**Background**

Driving-simulator builders and ship-motion laboratories need to shake a cabin, with people aboard, in all six directions. They have no oil supply and don't want one. We want to offer them an electric six-legged motion platform (hexapod) to which they bolt their own cabin. The control cabinet is a separate project.

**Goals**

- Carry 1,500 kg, centred on the platform.
- Single moves from mid-height: 500 mm each way sideways and fore-and-aft, 350 mm up and down, 20 degrees each way in roll and pitch, 30 degrees in yaw.
- Heave speed 0.45 m/s anywhere in that range.
- One failed drive element must not drop the cabin: no leg may run more than 150 mm before it is caught.
- Routine greasing with the legs in place.
- 40 machines a year, at a works cost of about 60,000 euros each without cabinet.

**Constraints**

- Floor space: a circle of 4 m, supply cable excepted.
- Cabin mounting faces no higher than 1.85 m above the floor when settled, for boarding.
- Machine mass below 1,700 kg, for a 2 t hall crane.
- Cabins have three mounting plates, 120 degrees apart. Each has a 16 mm dowel, 860 mm from the centre, and six M16 screws: two rows, 40 mm inside and outside the dowel, at 0 and 170 mm to either side.
- Concrete floor, M16 bonded anchors.
- 400 V three-phase supply; electrical equipment to EN 60204-1.
- Indoors, one shift a day of changing motion. No oil on the floor.
- The maker is a medium-sized machine builder that turns up to 1,000 mm long, mills up to 640 mm, cuts sheet, welds, paints and assembles. Within reach are foundries, forges, a large boring mill, heat treatment, grinding, plating, plastics and rubber moulders, printing services, and dealers in drives, bearings and hydraulics.

**Design reasoning**

## How far a leg must reach

The lower joints lie in pairs on a 1,335 mm radius and the upper pairs on 1,025 mm. Each leg then spans 1,056 mm horizontally and 1,751 mm vertically at mid-height: √(1,056² + 1,751²) = 2,045 mm.

The brief's moves ask for these leg lengths:

- 350 mm of heave: 1,755 to 2,352 mm
- 500 mm of sway: up to 2,335 mm
- 20 degrees of pitch: 1,746 to 2,346 mm
- 30 degrees of yaw: up to 2,342 mm

I give the leg 1,705 to 2,385 mm between limit switches, with 25 mm more at each end before a buffer.

Payload, frame and rods weigh about 1,934 kg. At rest a leg carries 1,934 · 9.81 / 6 / 0.856 = 3.7 kN. The worst tilted pose is estimated at 9.5 kN. Heave of 0.45 m/s asks 402 mm/s of a leg at the top of the range, and in no pose more than the 450 mm/s of an upright leg.

## Main choices

| Choice | Taken | Rejected |
|---|---|---|
| Motor | Beside the leg, on a belt | In line: 288 mm of motor for a 64 mm belt case. The shortest leg grows to 1,929 mm and the pads settle at 1.94 m, above the 1.85 m limit |
| Screw | 40 × 10 ball screw for 3,750 rpm | Plain rolled type, 1,250 rpm: 208 mm/s. A 20 mm lead doubles the torque on the screw's brake to 29 of its 32 N m |
| Leg ends | Universal joints | Ball joints: a leg swings from 32 to 91 degrees off the lower spindle, far more than a common rod end allows |
| Platform | Open triangle of box beams | 20 mm deck over the joints' triangle: 214 kg against about 55 kg of beams |
| Joints | One design, twelve times | Separate upper and lower designs split a run of 480 a year, against the cost aim |

## Pushing, holding and catching

The servo gives 11 N m at 4,050 rpm. Pulleys of 26 and 36 teeth make 7.22 mm of stroke per motor turn, so the leg runs at 487 mm/s. At 90 per cent efficiency each N m gives 2,000π · 0.9 / 7.22 = 783 N:

| Condition | Motor | Leg force |
|---|---|---|
| Full speed, steady | 11 N m | 8.6 kN |
| Standstill | 15 N m | 11.7 kN |
| Drive limit | 26 N m | 20.4 kN |

The motor's brake works through the belt, so a broken belt would free the leg. A second brake of 32 N m therefore sits on the screw itself. At the buffers the worst pose is estimated at 10 kN, which asks 10 kN · 10 mm / 2π · 0.9 = 14 N m of it. A sensor counts the corners of the brake's hub. If that count leaves the motor's encoder by two pulses, 3.3 mm of stroke, the machine stops and the brake closes.

## A screw that would whirl

With the leg at its shortest, 814 mm of screw stands free above the nut. Taken as 33.5 mm thick and clamped in the nut, it whirls at about 2,170 rpm, but it must run at 2,925. So its tip turns on two ball bearings in a steel bush that slides inside the hollow rod.

The rod is 70 mm outside and 50 inside. Even at 2,385 mm between joints such a section buckles only at about 310 kN, and the screw, taken as pinned over its 837 mm below the nut, at about 180 kN; the motor pushes with 20.4 kN. A carrier joins nut and rod and runs on two PTFE rings in a honed 130 mm barrel. The rod may twist freely, because two universal joints bind otherwise.

## Joints

The joint's centre stands 130 mm off its mounting face, which gives the fork room to swing. Two 45 × 85 taper roller bearings carry the spindle. Their pressure centres lie about 95 and 166 mm behind the joint's centre, so 20.4 kN at the joint puts 20.4 · 166 / 71 = 48 kN on the front one. The 30 mm pin runs in a needle bearing and sees 15 MPa of shear.

## Ends of stroke

The drive is to stop from full speed within 20 mm, inside the 25 mm behind each switch. That asks 0.487² / 0.04 = 5.9 m/s², still to be worked out with the inertia of motor and screw and 10 kN pushing on. A runaway meets a solid polyurethane ring, rated 98 kN below and 75 kN above at 40 mm of crush. Polyurethane is stiffer in a fast blow, so I allow for 104 kN on the lower one and 93 kN on the upper. The motor's own 20 kN closes inside the leg, so the joints see about 84 kN of push or 73 kN of pull.

## Materials and processes for 40 machines a year

| Pieces | Material | Process and what it asks |
|---|---|---|
| Feet | ductile iron | Sand-cast: 2 degree draft, one core for both pockets; 636 mm long for the 640 mm mill |
| Belt cases | cast iron | Sand-cast round one core, milled on both faces |
| Floor plates | S235 | Laser-cut, drilled |
| Beams, pads and corner plates | S355 | Sawn, laser- or flame-cut, welded |
| Joint housings | C45 | Turned |
| Spindles, forks | 42CrMo4 | Turned, milled; spindle journals ground |
| Joint pins | 16MnCr5 | Turned, case-hardened, ground |
| Barrels, their rings | S355 | Honed tube and hollow bar, turned |
| Rods | C45 | Honed tube, turned, ground, chromed |
| Carriers, thrust housings, heads, collars, tension pins, tip parts, end washers | C45 | Turned |
| Rod bushes | phosphor bronze | Turned |
| Motor and buffer plates | S355 | Laser-cut |
| End caps, covers, breathers | aluminium 6061-T6 | Turned, laser-cut or milled |

Patterns pay at 120 feet and 240 belt cases a year; dies would not. The barrel is 1,225 mm long and the lathe takes 1,000, so it is two lengths of 977 and 400 mm, screwed together on a long pilot. Both guide rings stay in the lower length over the whole stroke.

The frame is welded and stress-relieved whole. Then the large boring mill faces its three pads to one plane and bores the joint seats, so weld distortion doesn't reach them. Cut plates are drawn with sharp edges; these are rounded to about 1 mm before painting, so that they cut nobody.

Motors, brakes, ball screws, belts, pulleys, bearings, seals, buffers, switches and fasteners are bought.

## Cables

Two cables leave each motor, one for power and brake, one for the encoder. They are clamped on the motor plate and hang in a loop to the floor bundle. Switch, sensor and screw-brake leads plug into a distributor for each leg. A green lead bonds each leg to its foot, because greased bearings are no reliable earth path.

## Assembly and greasing

1. Build joints, screw units and barrels separately. Slide each screw unit into its barrel from below, then add belt case, head, pulleys, motor and belt. The end cap with fork and brake follows, then sensor, cover, collar and upper fork.
2. Bolt the joints to frame and feet, hang the frame in the crane, and pin on the legs, then the feet.
3. Set the machine on the anchored floor plates. Each foot has one round dowel hole and one slot, so spacing errors don't jam it.

Thrust bearings, ball nut, rod bush, joint pins and joint bearings are greased from outside. Packed only at assembly, the joints' taper bearings would never get fresh grease. So each joint housing has a nipple on its nose, between the seal and the front bearing. The room between the bearings is filled at assembly; new grease then passes both rows of rollers, and old grease leaves through a hole at the tail into the foot's closed pocket or the frame's corner. Seals and O-rings close the barrel, which breathes through a filter.

## Check against the brief

| Target | Verdict |
|---|---|
| 1,500 kg | To be tested; the estimated 9.5 kN in the worst pose is below 11.7 kN held |
| Moves | Met: sideways and fore-and-aft 575 mm or more, heave -413/+387 mm, yaw 34 degrees; roll and pitch of 20 degrees stay between the switches |
| Heave 0.45 m/s | Speed met: 0.54 m/s at the top of the range, and even an upright leg needs only 450 of its 487 mm/s. Level, a leg carries up to 4.0 of 8.6 kN; for tilted poses see the motor below |
| Caught within 150 mm | Missed in part: a broken belt is caught within an estimated 95 mm from full speed, to be tested; after a broken screw or nut, or with a drive that runs away, the leg may run on to its buffer. Each leg needs a spring-applied brake on the rod itself, released without oil, and a sensor of the rod's own travel that cuts the drive's torque and closes the brake when the rod strays from its commanded travel. Grip on the greased rod and stopping distance must be worked out, the brake must fit into the 0.18 m left in settled height, and the rod, now 995 mm long, outgrows the lathe and must be bought finished |
| Greasing in place | Met, the joints' taper bearings included; for the ball nuts the platform stands level near the upper switches, on props that the model lacks and that must still be designed |
| One shift a day of changing motion | Not shown: the lives of ball screws, bearings and belts, the fatigue of frame welds and of the spindles' 1 mm fillets, and the motors' heating must be worked out from a load cycle, to be asked of the buyer |
| 4 m circle | Met: 3.57 m over the floor plates |
| Settled height 1.85 m | Met as drawn: 1.67 m at the switches; to be worked out again with the rod brakes |
| Below 1,700 kg | Estimated 1,530 kg with about 15 kg of cables, but without the six rod brakes, which must stay under 28 kg each; to be weighed |
| Cabin plates, M16 anchors, 400 V | Met; anchor pull-out to be tested in each floor |
| EN 60204-1, no oil on the floor | To be tested. The frame has no earth lead, so the buyer must be asked to earth it through the cabin; the 14 mm vent under each frame corner needs a plug, or old grease can drip out |
| 60,000 euros | Not costed, and to be worked out from suppliers' prices, rod brakes included; the common joint, sand castings and stock honed tube serve it |

Weak spots that stay open:

- In the worst pose the motor can hold the leg, but can't run it steadily at full speed (8.6 against 9.5 kN). That takes 9.5 / 0.783 = 12.1 N m, so a stronger motor is needed unless the load cycle leaves it time to cool.
- A belt change needs the platform settled and propped, and the end cap off. The belt is inspected and changed by hours.
- A runaway can mark the joints' front bearings and bend their spindles: 84 kN · 92 mm puts about 860 MPa on the 45 mm journal. The joint screws then take up to 33 kN each and are of class 12.9. At the upper buffer, two of the four M8 end-cap screws take 73 · 54.9 / 66.3 / 2 = 30 kN each. They are of class 12.9, because class 8.8 breaks at about 29 kN, and their heads will dent the aluminium. After such a crash these parts and the buffers are inspected or replaced. The sensor of the rod's travel must also cut the torque, through the stop circuit and not the drive's control, as soon as a leg overruns the 20 mm that the drive needs to stop, and softer buffers must be worked out for the blow that is left, so that no spindle or screw yields.
- The joints' tongues have 0.2 mm of side play in their forks; if they knock as the load reverses, thicker thrust washers must take it up. The grip of the motor cables' clamp is to be tested.
- Ratings of motor, brake and screw are to be confirmed with their suppliers.

The model that follows doesn't have the rod brakes, the sensors of the rods' travel with their torque cut, and the softer buffers yet. It must not be released without them, because people ride on these legs.

design.py (build123d, millimetres) builds the pieces and their assembly, and ends with product, the parts list, where each made piece names the folder of its shop programs. Its other words: bodies: what moves as one, the first standing still; joins: how the copies of a body hold; joints: a tree, each at 0 in the pose drawn; stops: copies that meet at the end of a range; loops: pins that close a linkage; couples: gears, screws, belts and cables; cables: drawn only; order: each copy with the way it comes from, and how far; show: about six seconds of the product at work; stands: false if it is held, hung or bolted down; mounted: what a wall, door or bench holds; carries: the load of its use; yearly: how many are made in a year; spec: the ratings, loads, sizes and flows of such a product; drives: what moves each axis; tools: tool points with their payload. Part 1 of 3:

FILE: design.py
"""Electric six-axis motion platform for 1500 kg: six belt-driven ball screw legs between three feet and a welded frame."""
import math
from collections import namedtuple

from build123d import *


# ---------------------------------------------------------------- layout
FOOT_ANGLES = (-60, 60, 180)
LOWER_RADIUS, LOWER_SPACING, LOWER_HEIGHT = 1335, 200, 150  # centres of the lower universal joints
UPPER_RADIUS, UPPER_SPACING, UPPER_HEIGHT = 1025, 170, 1850
LOWER_TILT, UPPER_TILT = 10, 35  # lower spindles point in and up, upper ones out and down
YAW = 12.5
LEG_SHORTEST, STROKE, SWITCH_MARGIN = 1680, 730, 25  # from buffer to buffer; a switch trips before each, and the drive stops from full speed in 20 mm
SLIP, PRESS, CUP_PRESS = 0.04, 0.02, 0.04  # off a spigot's diameter, on a journal's (m6), off a bearing cup's seat (P7)
COARSE = {4: 0.7, 5: 0.8, 6: 1, 8: 1.25, 10: 1.5, 12: 1.75, 16: 2, 20: 2.5}
UP, DOWN = (0, 0, 1), (0, 0, -1)
STANDING = Align.CENTER, Align.CENTER, Align.MIN

# A hole: thread is its tapped length, seat a counterbore (diameter, depth), sink a countersink's diameter.
Bore = namedtuple("Bore", "at along d depth through thread pitch seat sink reamed", defaults=(False, 0, 0, None, 0, False))
Thread = namedtuple("Thread", "male d pitch start end")  # along z
Taper = namedtuple("Taper", "code bore od width cone cup roller rollers lean")


def sin(degrees):
    return math.sin(math.radians(degrees))


def cos(degrees):
    return math.cos(math.radians(degrees))


def tan(degrees):
    return math.tan(math.radians(degrees))


def polar(radius, angle, z=0):
    return radius * cos(angle), radius * sin(angle), z


def both_sides(points):
    """The points and their mirror images in y, in order round an outline."""
    return [*points, *((x, -y) for x, y in reversed(points) if y)]


def tapped(at, along, d, length, through=False, pitch=None, seat=None):
    pitch = pitch or COARSE[d]
    return Bore(at, along, d, length if through else length + math.ceil(2.5 * pitch), through, length, pitch, seat)


# ---------------------------------------------------------------- universal joint: z along the spindle, 0 at the joint's centre
JOINT_BEARING = Taper("30209", 45, 85, 20.75, 19, 16, 9.4, 19, 13)
OVERHANG = 130  # from the mounting face to the joint's centre
JOINT_FLANGE_D, JOINT_FLANGE_T, JOINT_PILOT, JOINT_NOSE_D = 150, 14, 100, 104
JOINT_NOSE, JOINT_TAIL = -80, -194
FRONT_SEAT, REAR_SEAT = -92 - JOINT_BEARING.width, -148  # shoulders of the two cups
JOINT_CUP_SEAT, JOURNAL_D, JOURNAL_END = JOINT_BEARING.od - CUP_PRESS, JOINT_BEARING.bore + PRESS, FRONT_SEAT + JOINT_BEARING.width
JOINT_SEAL = (70, 90, 10)
SPOT_D, SPOT_DEPTH = JOINT_FLANGE_D + 2, 3  # the flange's seat is cut last, in the casting or in the welded, stress-relieved frame
JOINT_SCREWS = [polar(63, 60 * k)[:2] for k in range(6)]
SPINDLE_D, TONGUE_D, TONGUE_T, TONGUE_ROOT = 88, 72, 40, -62
PIN_D, NEEDLE_OD, NEEDLE_L, THRUST_WASHER = 30, 37, 38, (54, 1.5)  # needle bearing HK3038
NEEDLE_SEAT, PIN_SHANK = NEEDLE_OD - 0.02, PIN_D - 0.006  # N6 closes the drawn cup to its size; the pin is its race, h6
WASHER_SEAT = THRUST_WASHER[0] + 0.2, (TONGUE_T - NEEDLE_L) / 2  # a thrust washer is bonded into each face of the tongue
FORK_D, FORK_FLATS, FORK_GAP, FORK_THROAT, FORK_FLAT_END, FORK_RADIUS = 82, 72, 41.2, 58, 36, 12
FORK_FLARE, FORK_FLARE_AT = 3, -30  # the slot's lead-in
SPINDLE_THREAD = Thread(True, 45, 1.5, -181, -167)  # for a KM9 locknut
JOURNAL_LEAD = 0.5  # the cones slip over a locknut's thread; their journal rises behind it
PIN_THREAD = Thread(True, 20, 1.5, -FORK_FLATS / 2 - 22, -FORK_FLATS / 2 - 4)
PIN_RELIEF, PIN_RELIEF_AT = 17.7, -FORK_FLATS / 2 - 2  # DIN 76
PIN_FLATS = 34  # a spanner holds the head against the lock nut
PIN_FILLET, PIN_HEAD_D, PIN_HEAD = 0.8, 38, FORK_FLATS / 2 + 6


def joint_holes(spacing, thickness, sunk=0):
    """For the screws of two joint housings."""
    return [Bore((x + side * spacing / 2, y, -sunk), DOWN, 10, thickness - sunk + 1, thread=20, pitch=COARSE[10]) for side in (-1, 1) for x, y in JOINT_SCREWS]


def joint_seats(spacing, thickness, sunk=0):
    return [Bore((side * spacing / 2, 0, -sunk), DOWN, JOINT_PILOT, thickness - sunk, sink=JOINT_PILOT + 2) for side in (-1, 1)]


# Turned sections are corners (diameter, z, chamfer, radius).
JOINT_HOUSING = [
    (JOINT_PILOT - 2 * SLIP, JOINT_TAIL, 1), (JOINT_PILOT - 2 * SLIP, -OVERHANG), (JOINT_FLANGE_D, -OVERHANG, 0.5),
    (JOINT_FLANGE_D, JOINT_FLANGE_T - OVERHANG, 1), (JOINT_NOSE_D, JOINT_FLANGE_T - OVERHANG, 0, 1), (JOINT_NOSE_D, JOINT_NOSE, 3),
    (JOINT_SEAL[1], JOINT_NOSE, 1), (JOINT_SEAL[1], JOINT_NOSE - 11), (JOINT_CUP_SEAT, JOINT_NOSE - 11, 0.5),
    (JOINT_CUP_SEAT, FRONT_SEAT), (76, FRONT_SEAT), (76, REAR_SEAT), (JOINT_CUP_SEAT, REAR_SEAT), (JOINT_CUP_SEAT, JOINT_TAIL, 1)]
# Grease enters between the seal and the front bearing, passes both rows of rollers, and leaves at the tail into the foot's pocket or the frame's corner.
JOINT_NIPPLE_ANGLE, JOINT_NIPPLE_AT, JOINT_OUTLET_AT = 30, JOINT_NOSE - 12.4, -180
JOINT_HOUSING_HOLES = [*(Bore((x, y, JOINT_FLANGE_T - OVERHANG), DOWN, 11, JOINT_FLANGE_T, True) for x, y in JOINT_SCREWS),
                       Bore(polar(JOINT_NOSE_D / 2, JOINT_NIPPLE_ANGLE, JOINT_NIPPLE_AT), polar(-1, JOINT_NIPPLE_ANGLE), 6, 11, thread=6.5, pitch=COARSE[6]),
                       Bore(polar(JOINT_PILOT / 2, 270, JOINT_OUTLET_AT), polar(-1, 270), 5, 9, True)]
SPINDLE = [
    (0, SPINDLE_THREAD.start), (SPINDLE_THREAD.d, SPINDLE_THREAD.start, 1.2), (SPINDLE_THREAD.d, SPINDLE_THREAD.end), (JOURNAL_D, SPINDLE_THREAD.end + JOURNAL_LEAD), (JOURNAL_D, JOURNAL_END, 0, 1),
    (JOINT_SEAL[0], JOURNAL_END, 1), (JOINT_SEAL[0], JOINT_NOSE + 2), (SPINDLE_D, JOINT_NOSE + 2, 0.5), (SPINDLE_D, TONGUE_ROOT - 9),
    (TONGUE_D, TONGUE_ROOT - 1), (TONGUE_D, TONGUE_D / 2, 0, TONGUE_D / 2), (0, TONGUE_D / 2)]
PIN = [  # the nut seats on the shank's shoulder, so it can't pinch the fork
    (0, PIN_THREAD.start), (PIN_THREAD.d, PIN_THREAD.start, 1.2), (PIN_THREAD.d, PIN_THREAD.end), (PIN_RELIEF, PIN_RELIEF_AT), (PIN_RELIEF, -FORK_FLATS / 2, 0, PIN_FILLET),
    (PIN_SHANK, -FORK_FLATS / 2, 1), (PIN_SHANK, FORK_FLATS / 2, 0, PIN_FILLET),
    (PIN_HEAD_D, FORK_FLATS / 2), (PIN_HEAD_D, PIN_HEAD, 1), (0, PIN_HEAD)]
PIN_HOLES = [Bore((0, 0, PIN_HEAD), DOWN, 6, PIN_HEAD + 3, False, 8, 1), Bore((PIN_D / 2, 0, 0), (-1, 0, 0), 3, PIN_D / 2 - 1)]  # grease way

# ---------------------------------------------------------------- leg: z from the lower joint, x toward the motor
CAP_AT, CASE_AT, HOUSING_AT, TUBE_TOP = 105, 186, 250, 1476
TUBE_D, TUBE_BORE, IN_TUBE = 150, 130, 129.6  # the tube is bought honed to H8
TUBE_AT = HOUSING_AT + 1  # the belt case bears on the thrust housing alone
SEAM_AT, TUBE_END = 1075, 1228  # the lathe takes 1000, so the barrel is two lengths, screwed together under the band
SEAM_M, SEAM_PILOT, SEAM_THREAD_L, TUBE_PITCH = 142, 139, 26, 2
RING_M, RING_BORE, RING_T = 140, 118, 15  # at each end a threaded ring clamps a flange on a shoulder in the barrel
SEAT_D, SEAT_DEPTH = 136, 31  # seat and shoulder are turned true to the bore, and centre and square the flange
FLANGE_D = SEAT_D - SLIP
ROD_D, ROD_BORE, ROD_L, ROD_END, ROD_NECK = 70, 50, 995, 105, 32  # the rod ends ROD_END under the upper joint
ROD_M, ROD_PITCH = 64, 2
# A runaway at full speed, peak thrust and full load, tilted as far as the strokes go, brings 1.6 kJ to the lower buffer and 1.4 kJ to the upper.
# Over a buffer's crush nothing else meets, and the nut stays on its track.
BUFFER_D, BUFFER_BORE, LOWER_BUFFER_BORE, BUFFER_L, BUFFER_CRUSH, BUFFER_SEAT = 112, 78, 64, 100, 40, 5
BUFFER_RECESS = BUFFER_D + 0.3
BUFFER_PLATE = (LOWER_BUFFER_BORE - 4, 124, 10)  # spreads the carrier's rim over the lower buffer's whole face
O_RING, O_GROOVE, O_RING_DEPTH = (130, 3.5), 5, 25.5  # the rings lie in the barrel's mouths and pass no port
PLUG_AT, PLUG_ANGLES, PLUG_D = 306, (-72, 72), 36  # behind them lie the thrust bearings' grease nipple and outlet
GREASE_PORT_AT = 1243  # the carrier's nipple stands behind it with the platform level and the legs 12 mm short of the upper switches
LEVEL_TWIST = 112.5  # of the upper fork against the tube in that pose; the fork is locked on the rod to suit
SIGHT_PORT_AT = 1372  # the upper buffer is inspected through it
CLOCK_AT, DOG_D, DOG_L = 298, 5.5, 4  # a dog-point screw behind the motor clocks the tube on the thrust housing
NIPPLE_SEAT, SLANT_SEAT = (12, 5), (12, 9)
SWITCH_ANGLES, CLIPS_AT, LEAD_ANGLE = (150, 105), (300, 760), 125

FORK_SPIGOT_D, FORK_SPIGOT_L = 80, 5
FORK_SCREWS = [polar(31, 45 + 90 * k)[:2] for k in range(4)]
FORK_NOSE = [(0, -FORK_D / 2), (FORK_D, -FORK_D / 2, 0, FORK_D / 2)]
LOWER_FORK = [*FORK_NOSE, (FORK_D, CAP_AT - 1), (FORK_SPIGOT_D - SLIP, CAP_AT - 1), (FORK_SPIGOT_D - SLIP, CAP_AT + FORK_SPIGOT_L, 1), (0, CAP_AT + FORK_SPIGOT_L)]
LOWER_FORK_HOLES = [tapped((x, y, CAP_AT + FORK_SPIGOT_L), DOWN, 10, 20) for x, y in FORK_SCREWS]
UPPER_FORK_L, COLLAR_D, COLLAR_T = 135, 90, 22
UPPER_FORK_THREAD = Thread(False, ROD_M, ROD_PITCH, UPPER_FORK_L, ROD_END - 3)
UPPER_FORK = [*FORK_NOSE, (FORK_D, UPPER_FORK_L, 1), (ROD_M, UPPER_FORK_L, 0.5), (ROD_M, ROD_END - 3), (ROD_M + 1, ROD_END - 3), (ROD_M + 1, ROD_END - 9),
              (ROD_M - ROD_PITCH, ROD_END - 9), (ROD_M - ROD_PITCH, ROD_END - 12), (0, ROD_END - 12)]
COLLAR_THREAD = Thread(False, ROD_M, ROD_PITCH, COLLAR_T, 0)
COLLAR = [(COLLAR_D, 0, 1.5), (COLLAR_D, COLLAR_T, 1.5), (ROD_M, COLLAR_T, 0.5), (ROD_M, 0, 0.5)]
COLLAR_HOLES = [Bore(polar(COLLAR_D / 2, a, COLLAR_T / 2), polar(-1, a), 8, 6) for a in (90, 270)]  # for a hook spanner

CAP_L, CAP_SPIGOT_D, CAP_SPIGOT_L, CAP_SEAT, FORK_SEAT = CASE_AT - CAP_AT, 116, 3, 9, 11
CAP_TOP = CAP_L + CAP_SPIGOT_L
WELL_D, WELL_FLOOR = 108, 25  # room for the screw's brake
# A sensor counts the corners of the brake's hub. If the screw parts from the motor's encoder, the brake closes and holds the leg without the belt.
BRAKE_D, BRAKE_BORE, BRAKE_L, BRAKE_PILOT = 106, 52, 40, 4
DISC_D, DISC_AT, DISC_T, BRAKE_GAP = 84, 29, 7, 0.2
HUB_FLATS, HUB_D, HUB_L, HUB_KEY_L = 42, 47, 35, 28
SENSOR_ANGLE, SENSOR_AT, SENSOR_TIP, SENSOR_L = 180, 178, HUB_D / 2 + 1, 70
GLAND_ANGLE, GLAND_R, LEAD_WAY_R, GLAND_DROP, GLAND_REACH = -120, 52, 49.3, 14, 24  # the brake's lead leaves through an elbow beside the fork
BRAKE_SCREWS = [polar(48, GLAND_ANGLE + 45 + 90 * k)[:2] for k in range(4)]
BRAKE_NOTCH = (8, 12, 14)  # where its lead leaves the coil: depth, width and height
CAP_SCREWS = [polar(65.5, a)[:2] for a in (80, 147, -147, -80)]
END_CAP = [
    (0, FORK_SPIGOT_L), (FORK_SPIGOT_D, FORK_SPIGOT_L), (FORK_SPIGOT_D, 0, 0.5), (TUBE_D, 0, 1), (TUBE_D, CAP_L, 0.5), (CAP_SPIGOT_D - SLIP, CAP_L),
    (CAP_SPIGOT_D - SLIP, CAP_TOP, 0.5), (WELL_D, CAP_TOP, 1), (WELL_D, WELL_FLOOR + BRAKE_PILOT + 2), (BRAKE_D, WELL_FLOOR + BRAKE_PILOT), (BRAKE_D, WELL_FLOOR), (0, WELL_FLOOR)]
END_CAP_HOLES = [*(Bore((x, y, WELL_FLOOR), DOWN, 11, WELL_FLOOR - FORK_SPIGOT_L, True, seat=(17.5, FORK_SEAT)) for x, y in FORK_SCREWS),
                 *(Bore((x, y, 0), UP, 9, CAP_L, True, seat=(14.5, CAP_SEAT)) for x, y in CAP_SCREWS)]
BRAKE_HOLES = [*(tapped((x, y, WELL_FLOOR), DOWN, 5, 13) for x, y in BRAKE_SCREWS), tapped(polar(GLAND_R, GLAND_ANGLE), UP, 12, 10, pitch=1.5), Bore(polar(LEAD_WAY_R, GLAND_ANGLE, WELL_FLOOR), DOWN, 7, WELL_FLOOR - 10),
               tapped(polar(TUBE_D / 2, SENSOR_ANGLE, SENSOR_AT - CAP_AT), polar(-1, SENSOR_ANGLE), 8, (TUBE_D - WELL_D) / 2 + 1, True, 1)]

MOTOR_OFFSET, MOTOR_SQUARE, MOTOR_L, MOTOR_STEP, MOTOR_FLANGE_T, MOTOR_PILOT = 168, 116, 288, 205, 12, 95
MOTOR_SCREWS = [polar(65, 45 + 90 * k)[:2] for k in range(4)]  # servo flange: pilot 95, bolt circle 130
MOTOR_SOCKETS, MOTOR_SOCKET_AT, MOTOR_PLUG_L = [(75, -18), (75, 18)], 210, 62
SHAFT_D, SHAFT_L, KEY, KEY_SUNK = 28, 60, (8, 7, 40), 4  # keys DIN 6885 A
PLATE_R, PLATE_T, PLATE_CUT = 93, 10, 76
# The belt is changed with the platform settled and propped, cover and end cap off; it passes the motor pulley's flange from 11.3 mm inward.
PLATE_IN, PLATE_OUT, PLATE_SLOT = 13, 3, 11  # the motor plate's travel
TENSION_PIN_AT, TENSION_PIN_D, TENSION_PIN_L, TENSION_SPIGOT = 62, 16, 20, 12  # a screw in the case's end draws this pin, and the plate with it
TENSION_SCREW_AT, TENSION_DROP = 86, 12  # its head's seat from the motor's axis, and its axis under the plate
TENSION_PIN = [(0, -TENSION_PIN_L), (TENSION_PIN_D, -TENSION_PIN_L, 0.5), (TENSION_PIN_D, -0.5, 0.5), (TENSION_SPIGOT - SLIP, -0.5), (TENSION_SPIGOT - SLIP, PLATE_T - 1, 1), (0, PLATE_T - 1)]
TENSION_PIN_HOLES = [tapped((TENSION_PIN_D / 2, 0, -TENSION_DROP), (-1, 0, 0), 8, TENSION_PIN_D, True)]
PLATE_BOLTS = both_sides([(-19, 74.5), (19, 74.5)])
CLAMP_SCREW, CLAMP_CABLES, CLAMP_T = (84, 0), [(103, -16), (103, 16)], 14
PLATE_HOLES = [*(tapped((x, y, PLATE_T), DOWN, 8, PLATE_T, True) for x, y in MOTOR_SCREWS), tapped((*CLAMP_SCREW, PLATE_T), DOWN, 5, PLATE_T, True),
               Bore((TENSION_PIN_AT, 0, 0), UP, TENSION_SPIGOT, PLATE_T, True, sink=TENSION_SPIGOT + 1, reamed=True)]
MOTOR_AT = HOUSING_AT + PLATE_T
BELT_PITCH, BELT_W, BELT_AT, PULLEY_FACE, PULLEY_HUB = 8, 30, 209, 34, (56, 36)  # HTD 8M
MOTOR_TEETH, SCREW_TEETH, BELT_TEETH = 26, 36, 73
MOTOR_PULLEY_R, SCREW_PULLEY_R = (teeth * BELT_PITCH / (2 * math.pi) for teeth in (MOTOR_TEETH, SCREW_TEETH))
BELT_LAND, BELT_BACK = 0.69, 1.55  # inside and outside the pitch line
KEY_AT, PULLEY_SCREW_AT = 224, 232
HUB_AT = BELT_AT - PULLEY_FACE / 2 - HUB_L
HUB_KEY_AT = HUB_AT + HUB_L / 2 + 1
END_WASHER_BORE, END_WASHER_D, END_WASHER_T = 13, 42, 10  # a screw in the ball screw's end clamps hub and pulley against a shoulder
END_WASHER = [(END_WASHER_D, 0, 1), (END_WASHER_D, END_WASHER_T, 1), (END_WASHER_BORE, END_WASHER_T), (END_WASHER_BORE, 0)]

CASE_H, CASE_ROOM, CASE_RADII, ROOM_RADII, CASE_WINDOW, CASE_DRAFT, COVER_T = HOUSING_AT - CASE_AT, 50, (75.5, 96), (56, 69), 104, 1, 5
HOUSING_SCREWS = [polar(45, 30 + 60 * k)[:2] for k in range(6)]
HOUSING_PILOT, HOUSING_DOWEL, HOUSING_DOWEL_AT = 72, (8, 20), (-45, 0)
CASE_DOWEL_DEPTH = HOUSING_DOWEL[1] / 2 + 0.5  # blind, so the dowel can't drop onto the pulley
TENSION_POCKET = (TENSION_PIN_AT + PLATE_OUT, TENSION_PIN_D + 2, TENSION_PIN_L + 2)  # reach, width and depth
COVER_SCREWS = both_sides([(55, 72), (215, 70)])
CASE_HOLES = [*(tapped((x, y, 0), UP, 8, 22) for x, y in CAP_SCREWS), *(tapped((x, y, 0), UP, 5, 14) for x, y in COVER_SCREWS),
              *(Bore((x, y, CASE_ROOM - 4), UP, 9, CASE_H - CASE_ROOM + 4, True, seat=(15, 6)) for x, y in HOUSING_SCREWS),
              *(tapped((MOTOR_OFFSET + x, y, CASE_H), DOWN, 10, 18) for x, y in PLATE_BOLTS),
              Bore((*HOUSING_DOWEL_AT, CASE_H), DOWN, HOUSING_DOWEL[0] + 0.2, CASE_DOWEL_DEPTH, sink=HOUSING_DOWEL[0] + 1),
              Bore((MOTOR_OFFSET + CASE_RADII[1], 0, CASE_H - TENSION_DROP), (-1, 0, 0), 9, CASE_RADII[1] - TENSION_POCKET[0], True, seat=(14.5, CASE_RADII[1] - TENSION_SCREW_AT))]
TYPE_PLATE, CASE_TYPE_AT, MOTOR_TYPE_AT = (70, 30, 0.5), 38, 58  # one along the case's flank from where that leaves the tube, one up the motor's side
COVER_HOLES = [Bore((x, y, 0), UP, 5.5, COVER_T, True, sink=11.2) for x, y in COVER_SCREWS]

BREATHER_OFFSET, BREATHER_D, BREATHER_BORE, BREATHER_AT, BREATHER_L, LID_T = 129, 108, 90, 1050, 260, 10
BREATHER_M, BREATHER_PITCH, LID_SPIGOT, POT_RELIEF = 96, 2, 18, 26
BLOCK_AT, BLOCK_W, BLOCK_H, BLOCK_OUT, BLOCK_SEAT = BREATHER_AT + BREATHER_L + LID_T, 46, 72, 115, 15
BLOCK_SCREW_AT = BLOCK_AT + 52
AIR_D, AIR_AT, AIR_OUT = 12, 1336, 98  # the air way from the tube to the breather
BLOCK_SCREWS = both_sides([(-103, 15)])
BAND_AT, LINER_T, FILTER_L = 1070, 2, 120

SCREW_BEARING = Taper("32007", 35, 62, 18, 18, 14, 6.2, 20, 14)
PILOT_L, LOWER_SEAT, UPPER_SEAT, HOUSING_DECK, SCREW_SEAL = 12, 44, 50, 80, (45, 62, 8)  # the lower buffer stands on the deck
HOUSING_L = HOUSING_DECK + BUFFER_SEAT
DRIVE_SEAL, DRIVE_SEAL_AT = (32, 62, 7), 247  # keeps the bearings' grease off the belt
# Grease enters between the upper seal and its bearing, passes both rows of rollers, and leaves from under the lower one. Both seals' lips face it.
GREASE_IN, GREASE_OUT = (67.5, 15), (25, -35)  # height in the bore, and rise from the plug toward it
SCREW_CUP_SEAT = SCREW_BEARING.od - CUP_PRESS
SCREW_AT = HOUSING_AT + UPPER_SEAT + SCREW_BEARING.width  # the screw's shoulder
SCREW_D, LEAD, SCREW_L, TIP_L, TIP_BEARING = 40, 10, 1036, 30, (15, 32, 9)
# The screw's maker friction-welds the drive end on as a 50 mm blank, and turns the thrust collar from it; the weld lies in a neck under the track's root.
THRUST_COLLAR_L, NECK_D, NECK_L = 20, 33.5, 34
SCREW_END = HUB_AT + 1 - SCREW_AT
END_THREAD = Thread(False, 12, COARSE[12], SCREW_END, SCREW_END + 28)
SCREW_THREAD = Thread(True, SCREW_BEARING.bore, 1.5, -63, -40)
SCREW_LOCKNUT, LOCKNUT_KEY = (58, 20), 3  # AM35/58: it lies deep in the bearings' bore, so it is set and locked from its free face
TIP_THREAD = Thread(True, 12, COARSE[12], SCREW_L + TIP_L - 1, SCREW_L + TIP_L + 18)  # the journal ends inside the upper bearing, so the nut clamps rings and spacer


def groove(d, root, z, width):
    """Corners of a groove in a turned section, going up."""
    return [(d, z - width / 2), (root, z - width / 2), (root, z + width / 2), (d, z + width / 2)]


def barrel_mouth(end, inward):
    """Corners from the barrel's end inward: the ring's thread, its relief, the O-ring's lead-in and seat, the shoulder, and the bore's lead-in."""
    steps = [(RING_M, 0, 0.5), (RING_M, RING_T - 3), (RING_M + 1, RING_T - 3), (RING_M + 1, RING_T + 2), (RING_M - TUBE_PITCH, RING_T + 2),
             (SEAT_D, RING_T + 5), (SEAT_D, SEAT_DEPTH), (TUBE_BORE + 2, SEAT_DEPTH), (TUBE_BORE, SEAT_DEPTH + 3)]
    return [(d, end + inward * depth, *edge) for d, depth, *edge in steps]


def mouth_thread(end, inward):
    return Thread(False, RING_M, TUBE_PITCH, end, end + inward * (RING_T - 3))


def mouth_flange(end, inward):
    """Corners of the flange that lies in such a mouth, from the ring to the shoulder."""
    steps = [(RING_BORE - 2, RING_T), (FLANGE_D, RING_T, 0.5), *groove(FLANGE_D, O_RING[0], O_RING_DEPTH, O_GROOVE), (FLANGE_D, SEAT_DEPTH, 0.5), (IN_TUBE, SEAT_DEPTH)]
    return [(d, end + inward * depth, *edge) for d, depth, *edge in steps]


def nipple_hole(radius, angle, z, depth):
    """A radial grease way with a funnel nipple sunk in its mouth."""
    return Bore(polar(radius, angle, z), polar(-1, angle), 6, depth, thread=NIPPLE_SEAT[1] + 8, pitch=COARSE[6], seat=NIPPLE_SEAT)


def grease_way(angle, z, rise):
    """A straight, slanted hole from behind a tube plug to the height z in the bearings' bore."""
    run = (SEAT_D - SCREW_BEARING.od) / 2
    return Bore(polar(SEAT_D / 2, angle, z - run * tan(rise)), polar(-cos(rise), angle, sin(rise)), 5, round(run / cos(rise)) + 3, seat=SLANT_SEAT)


THRUST_HOUSING = [
    (HOUSING_PILOT - SLIP, -PILOT_L, 1), (HOUSING_PILOT - SLIP, 0), (RING_BORE - 2, 0, 1), *mouth_flange(TUBE_AT - HOUSING_AT, 1), (IN_TUBE, HOUSING_L, 1),
    (BUFFER_RECESS, HOUSING_L, 1), (BUFFER_RECESS, HOUSING_DECK), (SCREW_CUP_SEAT, HOUSING_DECK, 1), (SCREW_CUP_SEAT, UPPER_SEAT), (55, UPPER_SEAT),
    (55, LOWER_SEAT), (SCREW_CUP_SEAT, LOWER_SEAT), (SCREW_CUP_SEAT, -PILOT_L, 1)]
THRUST_HOUSING_HOLES = [*(tapped((x, y, 0), UP, 8, 20) for x, y in HOUSING_SCREWS), Bore((*HOUSING_DOWEL_AT, 0), UP, HOUSING_DOWEL[0], HOUSING_DOWEL[1] / 2, reamed=True),
                        Bore((IN_TUBE / 2, 0, CLOCK_AT - HOUSING_AT), (-1, 0, 0), DOG_D + 0.3, DOG_L + 2)]
HOUSING_NIPPLE = grease_way(PLUG_ANGLES[0], *GREASE_IN)._replace(d=6, thread=SLANT_SEAT[1] + 8, pitch=COARSE[6])
HOUSING_OUTLET = grease_way(PLUG_ANGLES[1], *GREASE_OUT)

NUT_D, NUT_L, NUT_FLANGE_D, NUT_FLANGE_T, NUT_FLATS, NUT_SEAT, NUT_CIRCLE = 63, 76, 93, 14, 70, 24, 78  # high-speed ball nut 40 x 10, DIN 69051
NUT_SCREWS = [polar(NUT_CIRCLE / 2, side + a)[:2] for side in (0, 180) for a in (-45, -15, 15, 45)]
CARRIER_D, CARRIER_L, CARRIER_RELIEF, GREASE_AT = 129, 120, 7, 110  # the piston that carries the nut
SOCKET_D, SOCKET_TOP, CARRIER_SCREW_AT = 76, 172, 154  # its socket for the rod, which enters the upper buffer
GUIDE_ROOT, GUIDE_W, GUIDE_T, GUIDES_AT = 126.75, 20, 1.5, (15, 45)  # from buffer to buffer both run in the barrel's lower length
CARRIER_AT = ROD_NECK - SOCKET_TOP - ROD_L - ROD_END  # from the upper joint
CARRIER_THREAD = Thread(False, ROD_M, ROD_PITCH, SOCKET_TOP, SOCKET_TOP - ROD_NECK - 1)
CARRIER = [
    (CARRIER_D, 0, 1), *(corner for z in GUIDES_AT for corner in groove(CARRIER_D, GUIDE_ROOT, z, GUIDE_W + 0.2)), (CARRIER_D, CARRIER_L, 1), (SOCKET_D, CARRIER_L, 0, 0.8),
    (SOCKET_D, SOCKET_TOP, 2), (ROD_M, SOCKET_TOP, 0.5), (ROD_M, CARRIER_THREAD.end), (ROD_M + 2, CARRIER_THREAD.end),
    (ROD_M + 2, CARRIER_THREAD.end - CARRIER_RELIEF), (NUT_D, CARRIER_THREAD.end - CARRIER_RELIEF), (NUT_D, NUT_SEAT, 1), (NUT_FLANGE_D + 5, NUT_SEAT), (NUT_FLANGE_D + 5, 0, 0.5)]
CARRIER_HOLES = [*(tapped((x, y, NUT_SEAT), UP, 8, 20) for x, y in NUT_SCREWS),
                 *(Bore(polar(44, side + a, NUT_SEAT), UP, 9, CARRIER_L - NUT_SEAT, True) for side in (90, 270) for a in (-16, 0, 16)),  # air ways
                 tapped((-SOCKET_D / 2, 0, CARRIER_SCREW_AT), (1, 0, 0), 6, 8, True),
                 Bore((NUT_CIRCLE / 2, 0, NUT_SEAT), UP, 8, GREASE_AT - NUT_SEAT + 3)]  # grease way from the nipple down to the port in the nut's flange
CARRIER_NIPPLE = nipple_hole(CARRIER_D / 2, 0, GREASE_AT, (CARRIER_D - NUT_CIRCLE) / 2)
ROD_THREADS = [Thread(True, ROD_M, ROD_PITCH, 0, ROD_NECK - 6), Thread(True, ROD_M, ROD_PITCH, ROD_L, ROD_L - 55)]
ROD = [
    (ROD_M, 0, 1.5), (ROD_M, ROD_THREADS[0].end), (ROD_M - 3, ROD_THREADS[0].end), (ROD_M - 3, ROD_NECK), (ROD_D - 0.1, ROD_NECK, 0.5), (ROD_D - 0.1, ROD_THREADS[1].end - 6, 2),
    (ROD_M - 3, ROD_THREADS[1].end - 6), (ROD_M - 3, ROD_THREADS[1].end), (ROD_M, ROD_THREADS[1].end), (ROD_M, ROD_L, 1.5), (ROD_BORE, ROD_L, 1), (ROD_BORE, 0, 1)]
ROD_HOLES = [Bore(polar(ROD_D / 2, a, ROD_NECK + 10), polar(-1, a), 8, 11, True) for a in (90, 270)]  # vent the rod and take a pin spanner
TIP_SEAT, TIP_D, TIP_RING_ROOT, TIP_RING_GAP = TIP_BEARING[1] - PRESS / 2, ROD_BORE - 1, ROD_BORE - 2 * GUIDE_T - 0.2, 4  # seats M6
TIP_LAND, TIP_SPACER_L, TIP_RELIEF = 28, TIP_L - 2 * TIP_BEARING[2], 0.3  # the lower bearing stops on the land, the upper on the spacer, clear of the land
TIP_BUSH = [  # steel, like rod and bearings; it slides in the rod's honed bore on a split PTFE ring, and the screw's tip turns in it on two sealed ball bearings
    (TIP_D, 0, 1), *groove(TIP_D, TIP_RING_ROOT, TIP_L / 2, GUIDE_W + 0.4), (TIP_D, TIP_L, 1),
    (TIP_SEAT, TIP_L, 0.5), *reversed(groove(TIP_SEAT, TIP_LAND, (TIP_L - TIP_RELIEF) / 2, TIP_SPACER_L - TIP_RELIEF)), (TIP_SEAT, 0, 0.5)]
TIP_BUSH_HOLES = [Bore(polar((TIP_BEARING[1] + TIP_RING_ROOT) / 4, 45 * k, TIP_L), DOWN, 4, TIP_L, True) for k in range(8)]  # the rod breathes through them
TIP_SPACER_BORE, TIP_SPACER_D, TIP_SPACER_END, TIP_SPACER_STEP = TIP_BEARING[0] + 0.1, TIP_LAND - 1, 20, 1.5  # its ends bear on the 6002 inner rings alone
TIP_SPACER = [  # leads the force of press and nut past the balls; the land centres it until the journal is in
    (TIP_SPACER_END, 0), (TIP_SPACER_END, TIP_SPACER_STEP), (TIP_SPACER_D, TIP_SPACER_STEP, 0.5), (TIP_SPACER_D, TIP_SPACER_L - TIP_SPACER_STEP, 0.5),
    (TIP_SPACER_END, TIP_SPACER_L - TIP_SPACER_STEP), (TIP_SPACER_END, TIP_SPACER_L), (TIP_SPACER_BORE, TIP_SPACER_L, 0.5), (TIP_SPACER_BORE, 0, 0.5)]

SWITCHES = list(zip(SWITCH_ANGLES, (LEG_SHORTEST + CARRIER_AT + SWITCH_MARGIN, LEG_SHORTEST + STROKE + CARRIER_AT + CARRIER_L - SWITCH_MARGIN)))


def on_tube(angle, z):
    """Mouth and direction of a hole through the tube's wall."""
    return polar(TUBE_D / 2, angle, z), polar(-1, angle)


TOP_AT = SEAM_AT + 1  # the two lengths butt at the bore
TUBE_L, TOP_L, SEAM, LAP = TUBE_END - TUBE_AT, TUBE_TOP - TOP_AT, SEAM_AT - TUBE_AT, TUBE_END - TOP_AT
TUBE_THREADS = [mouth_thread(0, 1), Thread(True, SEAM_M, TUBE_PITCH, SEAM + SEAM_THREAD_L, SEAM + 6)]
TUBE = [(TUBE_D, 0, 0.5), (TUBE_D, SEAM, 0.5), (SEAM_PILOT, SEAM), (SEAM_PILOT, TUBE_THREADS[1].end), (SEAM_M, TUBE_THREADS[1].end), (SEAM_M, TUBE_THREADS[1].start - 1.5),
        (SEAM_PILOT - 2 * SLIP, TUBE_THREADS[1].start), (SEAM_PILOT - 2 * SLIP, TUBE_L, 1), (TUBE_BORE, TUBE_L, 0.5), *reversed(barrel_mouth(0, 1))]
TUBE_HOLES = [*(tapped(*on_tube(a, PLUG_AT - TUBE_AT), PLUG_D, 13, True, 1.5) for a in PLUG_ANGLES), tapped(*on_tube(0, CLOCK_AT - TUBE_AT), 8, 11, True),
              tapped(*on_tube(SWITCHES[0][0], SWITCHES[0][1] - TUBE_AT), 8, 11, True, 1)]
TOP_THREADS = [mouth_thread(TOP_L, -1), Thread(False, SEAM_M, TUBE_PITCH, 0, SEAM_THREAD_L)]
TOP = [(TUBE_D, 0, 0.5), (TUBE_D, TOP_L, 0.5), *barrel_mouth(TOP_L, -1), (TUBE_BORE, LAP, 0.5), (SEAM_PILOT, LAP), (SEAM_PILOT, SEAM_THREAD_L + 6, 0.5),
       (SEAM_M + 1, SEAM_THREAD_L + 6), (SEAM_M + 1, SEAM_THREAD_L), (SEAM_M, SEAM_THREAD_L), (SEAM_M, 0, 0.5)]
TOP_HOLES = [tapped(*on_tube(SWITCHES[1][0], SWITCHES[1][1] - TOP_AT), 8, 11, True, 1), tapped(*on_tube(0, GREASE_PORT_AT - TOP_AT), 10, 11, True, 1),
             tapped(*on_tube(0, SIGHT_PORT_AT - TOP_AT), 12, 11, True, 1.5), tapped(*on_tube(180, BLOCK_SCREW_AT - TOP_AT), 10, 11, True), Bore(*on_tube(180, AIR_AT - TOP_AT), AIR_D, 11, True)]
RING_THREAD = Thread(True, RING_M, TUBE_PITCH, RING_T, 0)
TUBE_RING = [(RING_M, 0, 1.5), (RING_M, RING_T, 1.5), (RING_BORE, RING_T, 0.5), (RING_BORE, 0, 0.5)]
TUBE_RING_HOLES = [Bore(polar(RING_BORE / 2 + 5, a), UP, 5, 8) for a in (90, 270)]  # for a pin spanner

HEAD_AT, HEAD_L = 1385, 81
BUSH_D, BUSH_L, ROD_SEAL, ROD_SEAL_AT, WIPER = 80, 50, (85, 10), 58, (80, 7)
HEAD_NIPPLE_AT, GALLERY_D, GALLERY_W = (49, 0), 104, 6  # a nipple in the tube's mouth feeds a gallery round the bush
GALLERY_AT = BUFFER_SEAT + BUSH_L / 2
HEAD = [
    (IN_TUBE, 0, 1), *reversed(mouth_flange(TUBE_TOP - HEAD_AT, -1)), (RING_BORE - 2, HEAD_L, 1), (WIPER[0], HEAD_L, 0.5),
    (WIPER[0], HEAD_L - WIPER[1]), (ROD_D + 1, HEAD_L - WIPER[1]), *reversed(groove(ROD_D + 1, ROD_SEAL[0], ROD_SEAL_AT + 5.5, 11)), (ROD_D + 1, BUFFER_SEAT + BUSH_L),
    (BUSH_D, BUFFER_SEAT + BUSH_L), *reversed(groove(BUSH_D, GALLERY_D, GALLERY_AT, GALLERY_W)), (BUSH_D, BUFFER_SEAT, 1), (BUFFER_RECESS, BUFFER_SEAT), (BUFFER_RECESS, 0, 0.5)]
HEAD_HOLES = [Bore((*HEAD_NIPPLE_AT, HEAD_L), DOWN, 6, HEAD_L - GALLERY_AT, thread=8, pitch=COARSE[6])]
BUSH_PRESS, BUSH_BORE = 0.09, ROD_D + 0.11  # pressed in, it closes to 70 H8 round the chromed rod's f7
ROD_BUSH = [(BUSH_D + BUSH_PRESS, 0, 0.5), (BUSH_D + BUSH_PRESS, BUSH_L, 1), (BUSH_BORE, BUSH_L, 0.5), *reversed(groove(BUSH_BORE, ROD_D + 3, BUSH_L / 2, GALLERY_W)), (BUSH_BORE, 0, 1)]
ROD_BUSH_HOLES = [Bore(polar((BUSH_D + BUSH_PRESS) / 2, a, BUSH_L / 2), polar(-1, a), 4, 5, True) for a in (45, 135, 225, 315)]  # from the gallery to its grease groove

POT_THREADS = [Thread(False, BREATHER_M, BREATHER_PITCH, 0, 20), Thread(False, BREATHER_M, BREATHER_PITCH, BREATHER_L, BREATHER_L - 20)]
POT_MOUTH = [(BREATHER_BORE, POT_RELIEF), (BREATHER_M + 1, POT_RELIEF), (BREATHER_M + 1, 20), (BREATHER_M, 20)]
BREATHER_POT = [(BREATHER_D, 0, 1), (BREATHER_D, BREATHER_L, 0.5), (BREATHER_M, BREATHER_L, 0.5), *((d, BREATHER_L - z) for d, z in reversed(POT_MOUTH)), *POT_MOUTH, (BREATHER_M, 0, 0.5)]
LID_THREAD = Thread(True, BREATHER_M, BREATHER_PITCH, -LID_SPIGOT, -4)
LID_PORT = (-26, 0)
BREATHER_LID = [(0, -LID_SPIGOT), (BREATHER_M, -LID_SPIGOT, 1.5), (BREATHER_M, LID_THREAD.end), (BREATHER_M - 3, LID_THREAD.end), (BREATHER_M - 3, 0), (BREATHER_D, 0, 0.5), (BREATHER_D, LID_T, 0, 4), (0, LID_T)]
LID_HOLES = [Bore((BREATHER_OFFSET - AIR_OUT, 0, LID_T), DOWN, AIR_D, LID_T + LID_SPIGOT, True), tapped((*LID_PORT, LID_T), DOWN, 24, LID_T + LID_SPIGOT, True, 1.5),
             *(Bore((BREATHER_OFFSET + x, y, LID_T), DOWN, 6.6, LID_T + LID_SPIGOT, True) for x, y in BLOCK_SCREWS)]
BLOCK_HOLES = [Bore((-AIR_OUT, 0, 0), UP, AIR_D, AIR_AT - BLOCK_AT + 8), *(tapped((x, y, 0), UP, 6, 15) for x, y in BLOCK_SCREWS),
               Bore((1 - TUBE_D / 2, 0, AIR_AT - BLOCK_AT), (-1, 0, 0), AIR_D - 1, AIR_OUT - TUBE_D / 2 + 1),
               Bore((-BLOCK_OUT, 0, BLOCK_SCREW_AT - BLOCK_AT), (1, 0, 0), 11, BLOCK_OUT - TUBE_D / 2 + 1, True, seat=(17.5, BLOCK_SEAT))]

# ---------------------------------------------------------------- foot: x outward from between the lower joints
FLOOR_T, BASE_T, BOLT_SEAT, LUG_SEAT = 25, 17, (36, 2), (50, 2)
BASE_TOP = FLOOR_T + BASE_T - BOLT_SEAT[1]  # on the spot faces
FLOOR_OUTLINE = both_sides([(-90, 430), (115, 430), (435, 235)])
BASE_OUTLINE = both_sides([(-45, 318), (77, 318), (350, 158)])
ANCHORS = both_sides([(-35, 375), (85, 375), (232, 283), (380, 192), (380, 0)])
FOOT_BOLTS = both_sides([(-10, 280), (75, 280), (165, 228), (305, 127), (305, 0)])
FOOT_DOWEL_D, FOOT_DOWELS = 12, both_sides([(35, 235)])
DOWEL_SLOT_AT, DOWEL_HOLE_AT = FOOT_DOWELS  # a reamed hole locates the foot, and a slot that points at it clocks the foot
DOWEL_SLOT_L, DOWEL_SLOT_W = 14, FOOT_DOWEL_D + SLIP  # for a dowel ISO 2338 m6
JACK_SCREWS, EARTH_SCREW = [(310, -68), (32, 272)], (-15, 0)
BOX_AT, BOX_SCREWS, BOX_PORTS, BOX_H = (-68, 80), (-68, 68), (-45, -15, 15, 45), 20  # a distributor for each leg
FLOOR_HOLES = [*(Bore((x, y, FLOOR_T), DOWN, 18, FLOOR_T, True) for x, y in ANCHORS), *(tapped((x, y, FLOOR_T), DOWN, 16, FLOOR_T, True) for x, y in FOOT_BOLTS),
               *(Bore((x, y, FLOOR_T), DOWN, FOOT_DOWEL_D, FLOOR_T, True, reamed=True) for x, y in FOOT_DOWELS), *(tapped((x, y + screw, FLOOR_T), DOWN, 5, 13) for x, y in both_sides([BOX_AT]) for screw in BOX_SCREWS)]
BASE_HOLES = [*(Bore((x, y, BASE_T), DOWN, 18, BASE_T, True, seat=BOLT_SEAT) for x, y in FOOT_BOLTS), tapped((*EARTH_SCREW, BASE_T), DOWN, 8, BASE_T, True, seat=LUG_SEAT)]
BASE_JIG_HOLES = [Bore((*DOWEL_HOLE_AT, BASE_T), DOWN, FOOT_DOWEL_D, BASE_T, True, reamed=True), *(tapped((x, y, BASE_T), DOWN, 12, BASE_T, True) for x, y in JACK_SCREWS)]
# Flange, wall, two domes and three ribs are one casting. Lengths in x hold on the flange's top.
FOOT_DRAFT, FOOT_BLEND, FOOT_EDGE = 2, 6, 4
LOBE_R, DIP_R, WALL_BACK = 88, 200, 194
DOME_D, DOME_END, DOME_R, DOME_LEAN = 136, 264, 42, 5
RIB_T, CENTRE_RIB, SIDE_RIB, SIDE_RIB_AT = 22, (282, 134), (254, 84), 172  # toe and height

FOOT_SEAT_L, POCKET_D, POCKET_DEPTH = 45, 108, 92  # a cored pocket behind each seat clears the housing's tail
FOOT_POCKET = [(0, -FOOT_SEAT_L), (POCKET_D, -FOOT_SEAT_L, 3), (POCKET_D, -POCKET_DEPTH, 20), (0, -POCKET_DEPTH)]
WALL_PLANE = Plane((OVERHANG * cos(LOWER_TILT), 0, LOWER_HEIGHT - OVERHANG * sin(LOWER_TILT)), x_dir=(0, -1, 0), z_dir=(-cos(LOWER_TILT), 0, sin(LOWER_TILT)))
FOOT_FACE = Plane(Pos(0, 0, -FLOOR_T) * WALL_PLANE.location)  # the same plane, from the casting's underside
FOOT_SCREW_HOLES = [tapped(hole.at, DOWN, hole.d, hole.thread) for hole in joint_holes(LOWER_SPACING, FOOT_SEAT_L)]

# ---------------------------------------------------------------- frame corner: x outward, z up from between the upper joints
CORNER_W, CORNER_BACK, PAD_UNDER, PAD_T, PAD_L = 440, -240, 157, 20, 198
BACK_T, BACK_FROM, BACK_H, SIDE_T, BOTTOM_T = 15, 50, 122, 12, 12
JOINT_PLATE_T, JOINT_PLATE_DROP = 30, 92
UPPER_OVERHANG = OVERHANG - SPOT_DEPTH
JOINT_PLANE = Plane((-UPPER_OVERHANG * cos(UPPER_TILT), 0, UPPER_OVERHANG * sin(UPPER_TILT)), x_dir=(0, 1, 0), z_dir=(cos(UPPER_TILT), 0, -sin(UPPER_TILT)))
JOINT_PLATE_RISE = (PAD_UNDER - JOINT_PLANE.origin.Z) / cos(UPPER_TILT)
# The bottom plate is bevelled to lie on the back plate behind the beams' lower flanges, and is welded to it from both sides
BOTTOM_L = (JOINT_PLANE.from_local_coords((0, -JOINT_PLATE_DROP, -JOINT_PLATE_T)).X - CORNER_BACK) / cos(UPPER_TILT) + BOTTOM_T * tan(UPPER_TILT)
PAD_HOLES = [*(tapped((x, y, PAD_T), DOWN, 16, PAD_T, True) for x in (35, 115) for y in (-170, 0, 170)),
             Bore((75, 0, PAD_T), DOWN, 16, PAD_T, True, sink=17, reamed=True)]  # for the payload's bolts and dowel
BEAM_W, BEAM_H, BEAM_WALL, BEAM_CORNER, BEAM_OUT, BEAM_AT = 80, 100, 6, 10, 500, 112
BEAM_L, BEAM_MITRE = 2 * (UPPER_RADIUS + CORNER_BACK - BACK_T - BEAM_OUT * cos(60)) / sin(60), 30
BEAM_END = BEAM_OUT * sin(60) - BEAM_L / 2 * cos(60)  # where a beam's middle meets the back plate


# ---------------------------------------------------------------- shared features
def contour(corners):
    """Points (radius, z, middle of the arc that ends here or None) round a turned section."""
    spots, points = [Vector(c[0] / 2, c[1]) for c in corners], []
    for k, (here, corner) in enumerate(zip(spots, corners)):
        bevel, radius = (*corner[2:], 0, 0)[:2]
        back, ahead = ((spots[i] - here).normalized() * (bevel or radius) for i in (k - 1, (k + 1) % len(spots)))
        middle = here + (back + ahead) * (1 - math.sqrt(0.5))
        for spot, arc in ((here + back, None), (here + ahead, (middle.X, middle.Y) if radius else None)):
            if not points or math.dist(points[-1][:2], (spot.X, spot.Y)) > 1e-6:
                points.append((spot.X, spot.Y, arc))
    return points


def half_section(corners):
    points = contour(corners)
    with BuildSketch(Plane.XZ) as sketch:
        with BuildLine():
            for start, end in zip(points, points[1:] + points[:1]):
                ThreePointArc(start[:2], end[2], end[:2]) if end[2] else Line(start[:2], end[:2])
        make_face()
    return sketch.sketch


def ring_section(bore, d, length, start=0):
    return half_section([(bore, start), (d, start), (d, start + length), (bore, start + length)])


def oval(r1, r2, distance):
    """Two circles on the x axis and the tangents between them."""
    angle, way = math.degrees(math.acos((r1 - r2) / distance)), math.copysign(1, distance)
    a, b = (r1 * cos(angle), r1 * sin(angle)), (distance + r2 * cos(angle), r2 * sin(angle))
    with BuildSketch() as sketch:
        with BuildLine():
            Line((a[0], -a[1]), (b[0], -b[1]))
            ThreePointArc((b[0], -b[1]), (distance + way * r2, 0), b)
            Line(b, a)
            ThreePointArc(a, (-way * r1, 0), (a[0], -a[1]))
        make_face()
    return sketch.sketch


def hexagon(flats, z=0):
    with BuildSketch(Plane.XY.offset(z)) as sketch:
        RegularPolygon(flats / 2, 6, major_radius=False)
    return sketch.sketch


def drill(holes):
    """Cuts the holes into the part that is being built."""
    for hole in holes:
        with Locations(Plane(hole.at, z_dir=hole.along).location):
            Cylinder((hole.d - hole.pitch) / 2, hole.depth, align=STANDING, mode=Mode.SUBTRACT)
            if hole.thread:
                Cylinder(hole.d / 2, hole.thread, align=STANDING, mode=Mode.SUBTRACT)
            if hole.seat:
                Cylinder(hole.seat[0] / 2, hole.seat[1], align=STANDING, mode=Mode.SUBTRACT)
            if hole.sink:
                Cone(hole.sink / 2, 0, hole.sink / 2, align=STANDING, mode=Mode.SUBTRACT)


def turned(corners, holes=()):
    with BuildPart() as piece:
        revolve(half_section(corners), Axis.Z)
        drill(holes)
    return piece.part


def sleeve(bore, d, length, start=0):
    with BuildPart() as piece:
        revolve(ring_section(bore, d, length, start), Axis.Z)
    return piece.part


# ---------------------------------------------------------------- feet
def make_floor_plate():
    with BuildPart() as plate:
        with BuildSketch():
            Polygon(*reversed(FLOOR_OUTLINE), align=None)
            fillet(vertices(), 5)
        extrude(amount=FLOOR_T)
        drill(FLOOR_HOLES)
    return plate.part


def flank(radius, centre=0):
    """A drafted side: from where it leaves its circle to under the flange."""
    x, y, _ = polar(radius, FOOT_DRAFT)
    return (centre + x, y), (centre + x + (y + LOWER_HEIGHT) * tan(FOOT_DRAFT), -LOWER_HEIGHT)


def leaning(x, lean):
    """A rear face of the foot."""
    return Plane((x, 0, BASE_T), z_dir=(-cos(lean), 0, -sin(lean)))


def foot_wall():
    half = LOWER_SPACING / 2
    angle = math.degrees(math.acos(half / (LOBE_R + DIP_R)))
    (a, b), (c, d), (x, y) = *flank(LOBE_R, half), (half - LOBE_R * cos(angle), LOBE_R * sin(angle))
    with BuildPart() as wall:
        with BuildSketch(FOOT_FACE.offset(SPOT_DEPTH)):  # two lobes round the joints, with a dip between them
            with BuildLine():
                Polyline((-a, b), (-c, d), (c, d), (a, b))
                ThreePointArc((a, b), (half, LOBE_R), (x, y))
                ThreePointArc((x, y), (0, (LOBE_R + DIP_R) * sin(angle) - DIP_R), (-x, y))
                ThreePointArc((-x, y), (-half, LOBE_R), (-a, b))
            make_face()
        extrude(amount=-WALL_BACK)
        split(bisect_by=leaning(WALL_BACK, FOOT_DRAFT))
        split(bisect_by=Plane.XY)
        fillet(wall.faces().filter_by(FOOT_FACE).edges().sort_by(Axis.Z)[1:], FOOT_EDGE)
        chamfer(wall.faces().sort_by(Axis.X)[-1].edges().sort_by(Axis.Z)[1:], FOOT_EDGE / 2)
    return wall.part


def foot_dome():
    (a, b), (c, d) = flank(DOME_D / 2)
    with BuildPart() as dome:
        with BuildSketch(FOOT_FACE):
            with BuildLine():
                Polyline((-a, b), (-c, d), (c, d), (a, b))
                ThreePointArc((a, b), (0, DOME_D / 2), (-a, b))
            make_face()
        extrude(amount=-DOME_END)
        split(bisect_by=leaning(DOME_END, DOME_LEAN))
        split(bisect_by=Plane.XY)
        fillet(dome.faces().sort_by(Axis.X)[-1].edges().sort_by(Axis.Z)[1:], DOME_R)
    return dome.part


def foot_rib(toe, height):
    slope = leaning(toe, math.degrees(math.atan((toe - WALL_BACK) / height + tan(FOOT_DRAFT))))
    with BuildPart() as rib:
        with BuildSketch(Plane.YZ.offset(WALL_BACK - 2 * FOOT_EDGE)):
            Trapezoid(RIB_T, 2 * height, 90 - FOOT_DRAFT, align=(Align.CENTER, Align.MIN))
        extrude(amount=toe)
        split(bisect_by=slope)
        fillet(rib.faces().filter_by(slope).edges().sort_by(SortBy.LENGTH)[-2:], FOOT_EDGE)
    return rib.part


def foot_body():
    """The casting's outside."""
    with BuildPart() as body:
        with BuildSketch():
            Polygon(*reversed(BASE_OUTLINE), align=None)
            fillet(vertices(), 5)
        extrude(amount=BASE_T, taper=FOOT_DRAFT)
        add(foot_wall())
        with GridLocations(0, LOWER_SPACING, 1, 2):
            add(foot_dome())
        add(foot_rib(*CENTRE_RIB))
        with GridLocations(0, 2 * SIDE_RIB_AT, 1, 2):
            add(foot_rib(*SIDE_RIB))
        fillet(body.edges().filter_by(Edge.is_interior), FOOT_BLEND)
    return body.part


def make_foot_base():
    with BuildPart() as foot:
        add(foot_body())
        with Locations(FOOT_FACE):
            with GridLocations(LOWER_SPACING, 0, 2, 1):
                Cylinder(SPOT_D / 2, SPOT_DEPTH + 1, align=STANDING, mode=Mode.SUBTRACT)
                add(turned(FOOT_POCKET), mode=Mode.SUBTRACT)
            drill(joint_seats(LOWER_SPACING, FOOT_SEAT_L + 1) + FOOT_SCREW_HOLES)
        drill(BASE_HOLES + BASE_JIG_HOLES)
        with BuildSketch():
            with Locations(DOWEL_SLOT_AT):
                SlotOverall(DOWEL_SLOT_L, DOWEL_SLOT_W, rotation=90)
        extrude(amount=BASE_T, mode=Mode.SUBTRACT)
    return foot.part


# ---------------------------------------------------------------- frame
def make_beam():
    with BuildPart() as beam:
        with BuildSketch(Plane.YZ):
            RectangleRounded(BEAM_W, BEAM_H, BEAM_CORNER)
            RectangleRounded(BEAM_W - 2 * BEAM_WALL, BEAM_H - 2 * BEAM_WALL, BEAM_CORNER - BEAM_WALL, mode=Mode.SUBTRACT)
        extrude(amount=BEAM_L / 2 + BEAM_W, both=True)
        for end in (-1, 1):
            split(bisect_by=Plane((end * BEAM_L / 2, 0, 0), z_dir=(-end * cos(BEAM_MITRE), sin(BEAM_MITRE), 0)))
    return beam.part


def make_payload_pad():
    with BuildPart() as pad:
        with BuildSketch():
            Rectangle(PAD_L, CORNER_W, align=(Align.MIN, Align.CENTER))
            fillet(vertices().group_by(Axis.X)[-1], 3)
        extrude(amount=PAD_T)
        drill(PAD_HOLES)
    return pad.part


def joint_plate_outline(rise):
    with BuildSketch() as sketch:
        with Locations((0, -JOINT_PLATE_DROP)):
            Rectangle(CORNER_W - 2 * SIDE_T, JOINT_PLATE_DROP + rise, align=(Align.CENTER, Align.MIN))
    return sketch.sketch


def make_joint_plate():
    with BuildPart() as plate:
        extrude(joint_plate_outline(JOINT_PLATE_RISE + 3), amount=-JOINT_PLATE_T)
        split(bisect_by=Plane((0, JOINT_PLATE_RISE, 0), z_dir=(0, -cos(UPPER_TILT), sin(UPPER_TILT))))
        with GridLocations(UPPER_SPACING, 0, 2, 1):
            Hole(SPOT_D / 2, SPOT_DEPTH)
        drill(joint_seats(UPPER_SPACING, JOINT_PLATE_T, SPOT_DEPTH) + joint_holes(UPPER_SPACING, JOINT_PLATE_T, SPOT_DEPTH))
    return plate.part


def make_back_plate():
    with BuildPart() as plate:
        with BuildSketch():
            Rectangle(CORNER_W, BACK_H, align=(Align.CENTER, Align.MIN))
            with Locations((-BEAM_END, BEAM_AT - BACK_FROM), (BEAM_END, BEAM_AT - BACK_FROM)):
                Circle(10, mode=Mode.SUBTRACT)  # vents the beam
        extrude(amount=BACK_T)
    return plate.part


def make_side_plate():
    top, toe = (JOINT_PLANE.from_local_coords((0, y, 0)) for y in (JOINT_PLATE_RISE, -JOINT_PLATE_DROP))
    heel = toe.Z + (toe.X - CORNER_BACK) * sin(UPPER_TILT) / cos(UPPER_TILT)
    with BuildPart() as plate:
        with BuildSketch():
            Polygon((0, heel), (toe.X - CORNER_BACK, toe.Z), (top.X - CORNER_BACK, PAD_UNDER), (0, PAD_UNDER), align=None)
        extrude(amount=SIDE_T)
    return plate.part


def bottom_outline(stock=0):
    with BuildSketch() as sketch:
        with Locations((0, stock / 2)):
            Rectangle(CORNER_W - 2 * SIDE_T, BOTTOM_L + stock)
        Circle(7, mode=Mode.SUBTRACT)  # vents the corner
    return sketch.sketch


def make_bottom_plate():
    with BuildPart() as plate:
        extrude(bottom_outline(1), amount=BOTTOM_T)
        split(bisect_by=Plane((0, BOTTOM_L / 2, BOTTOM_T), z_dir=(0, -cos(UPPER_TILT), sin(UPPER_TILT))))
    return plate.part


# ---------------------------------------------------------------- universal joints
def make_joint_housing():
    return turned(JOINT_HOUSING, JOINT_HOUSING_HOLES)
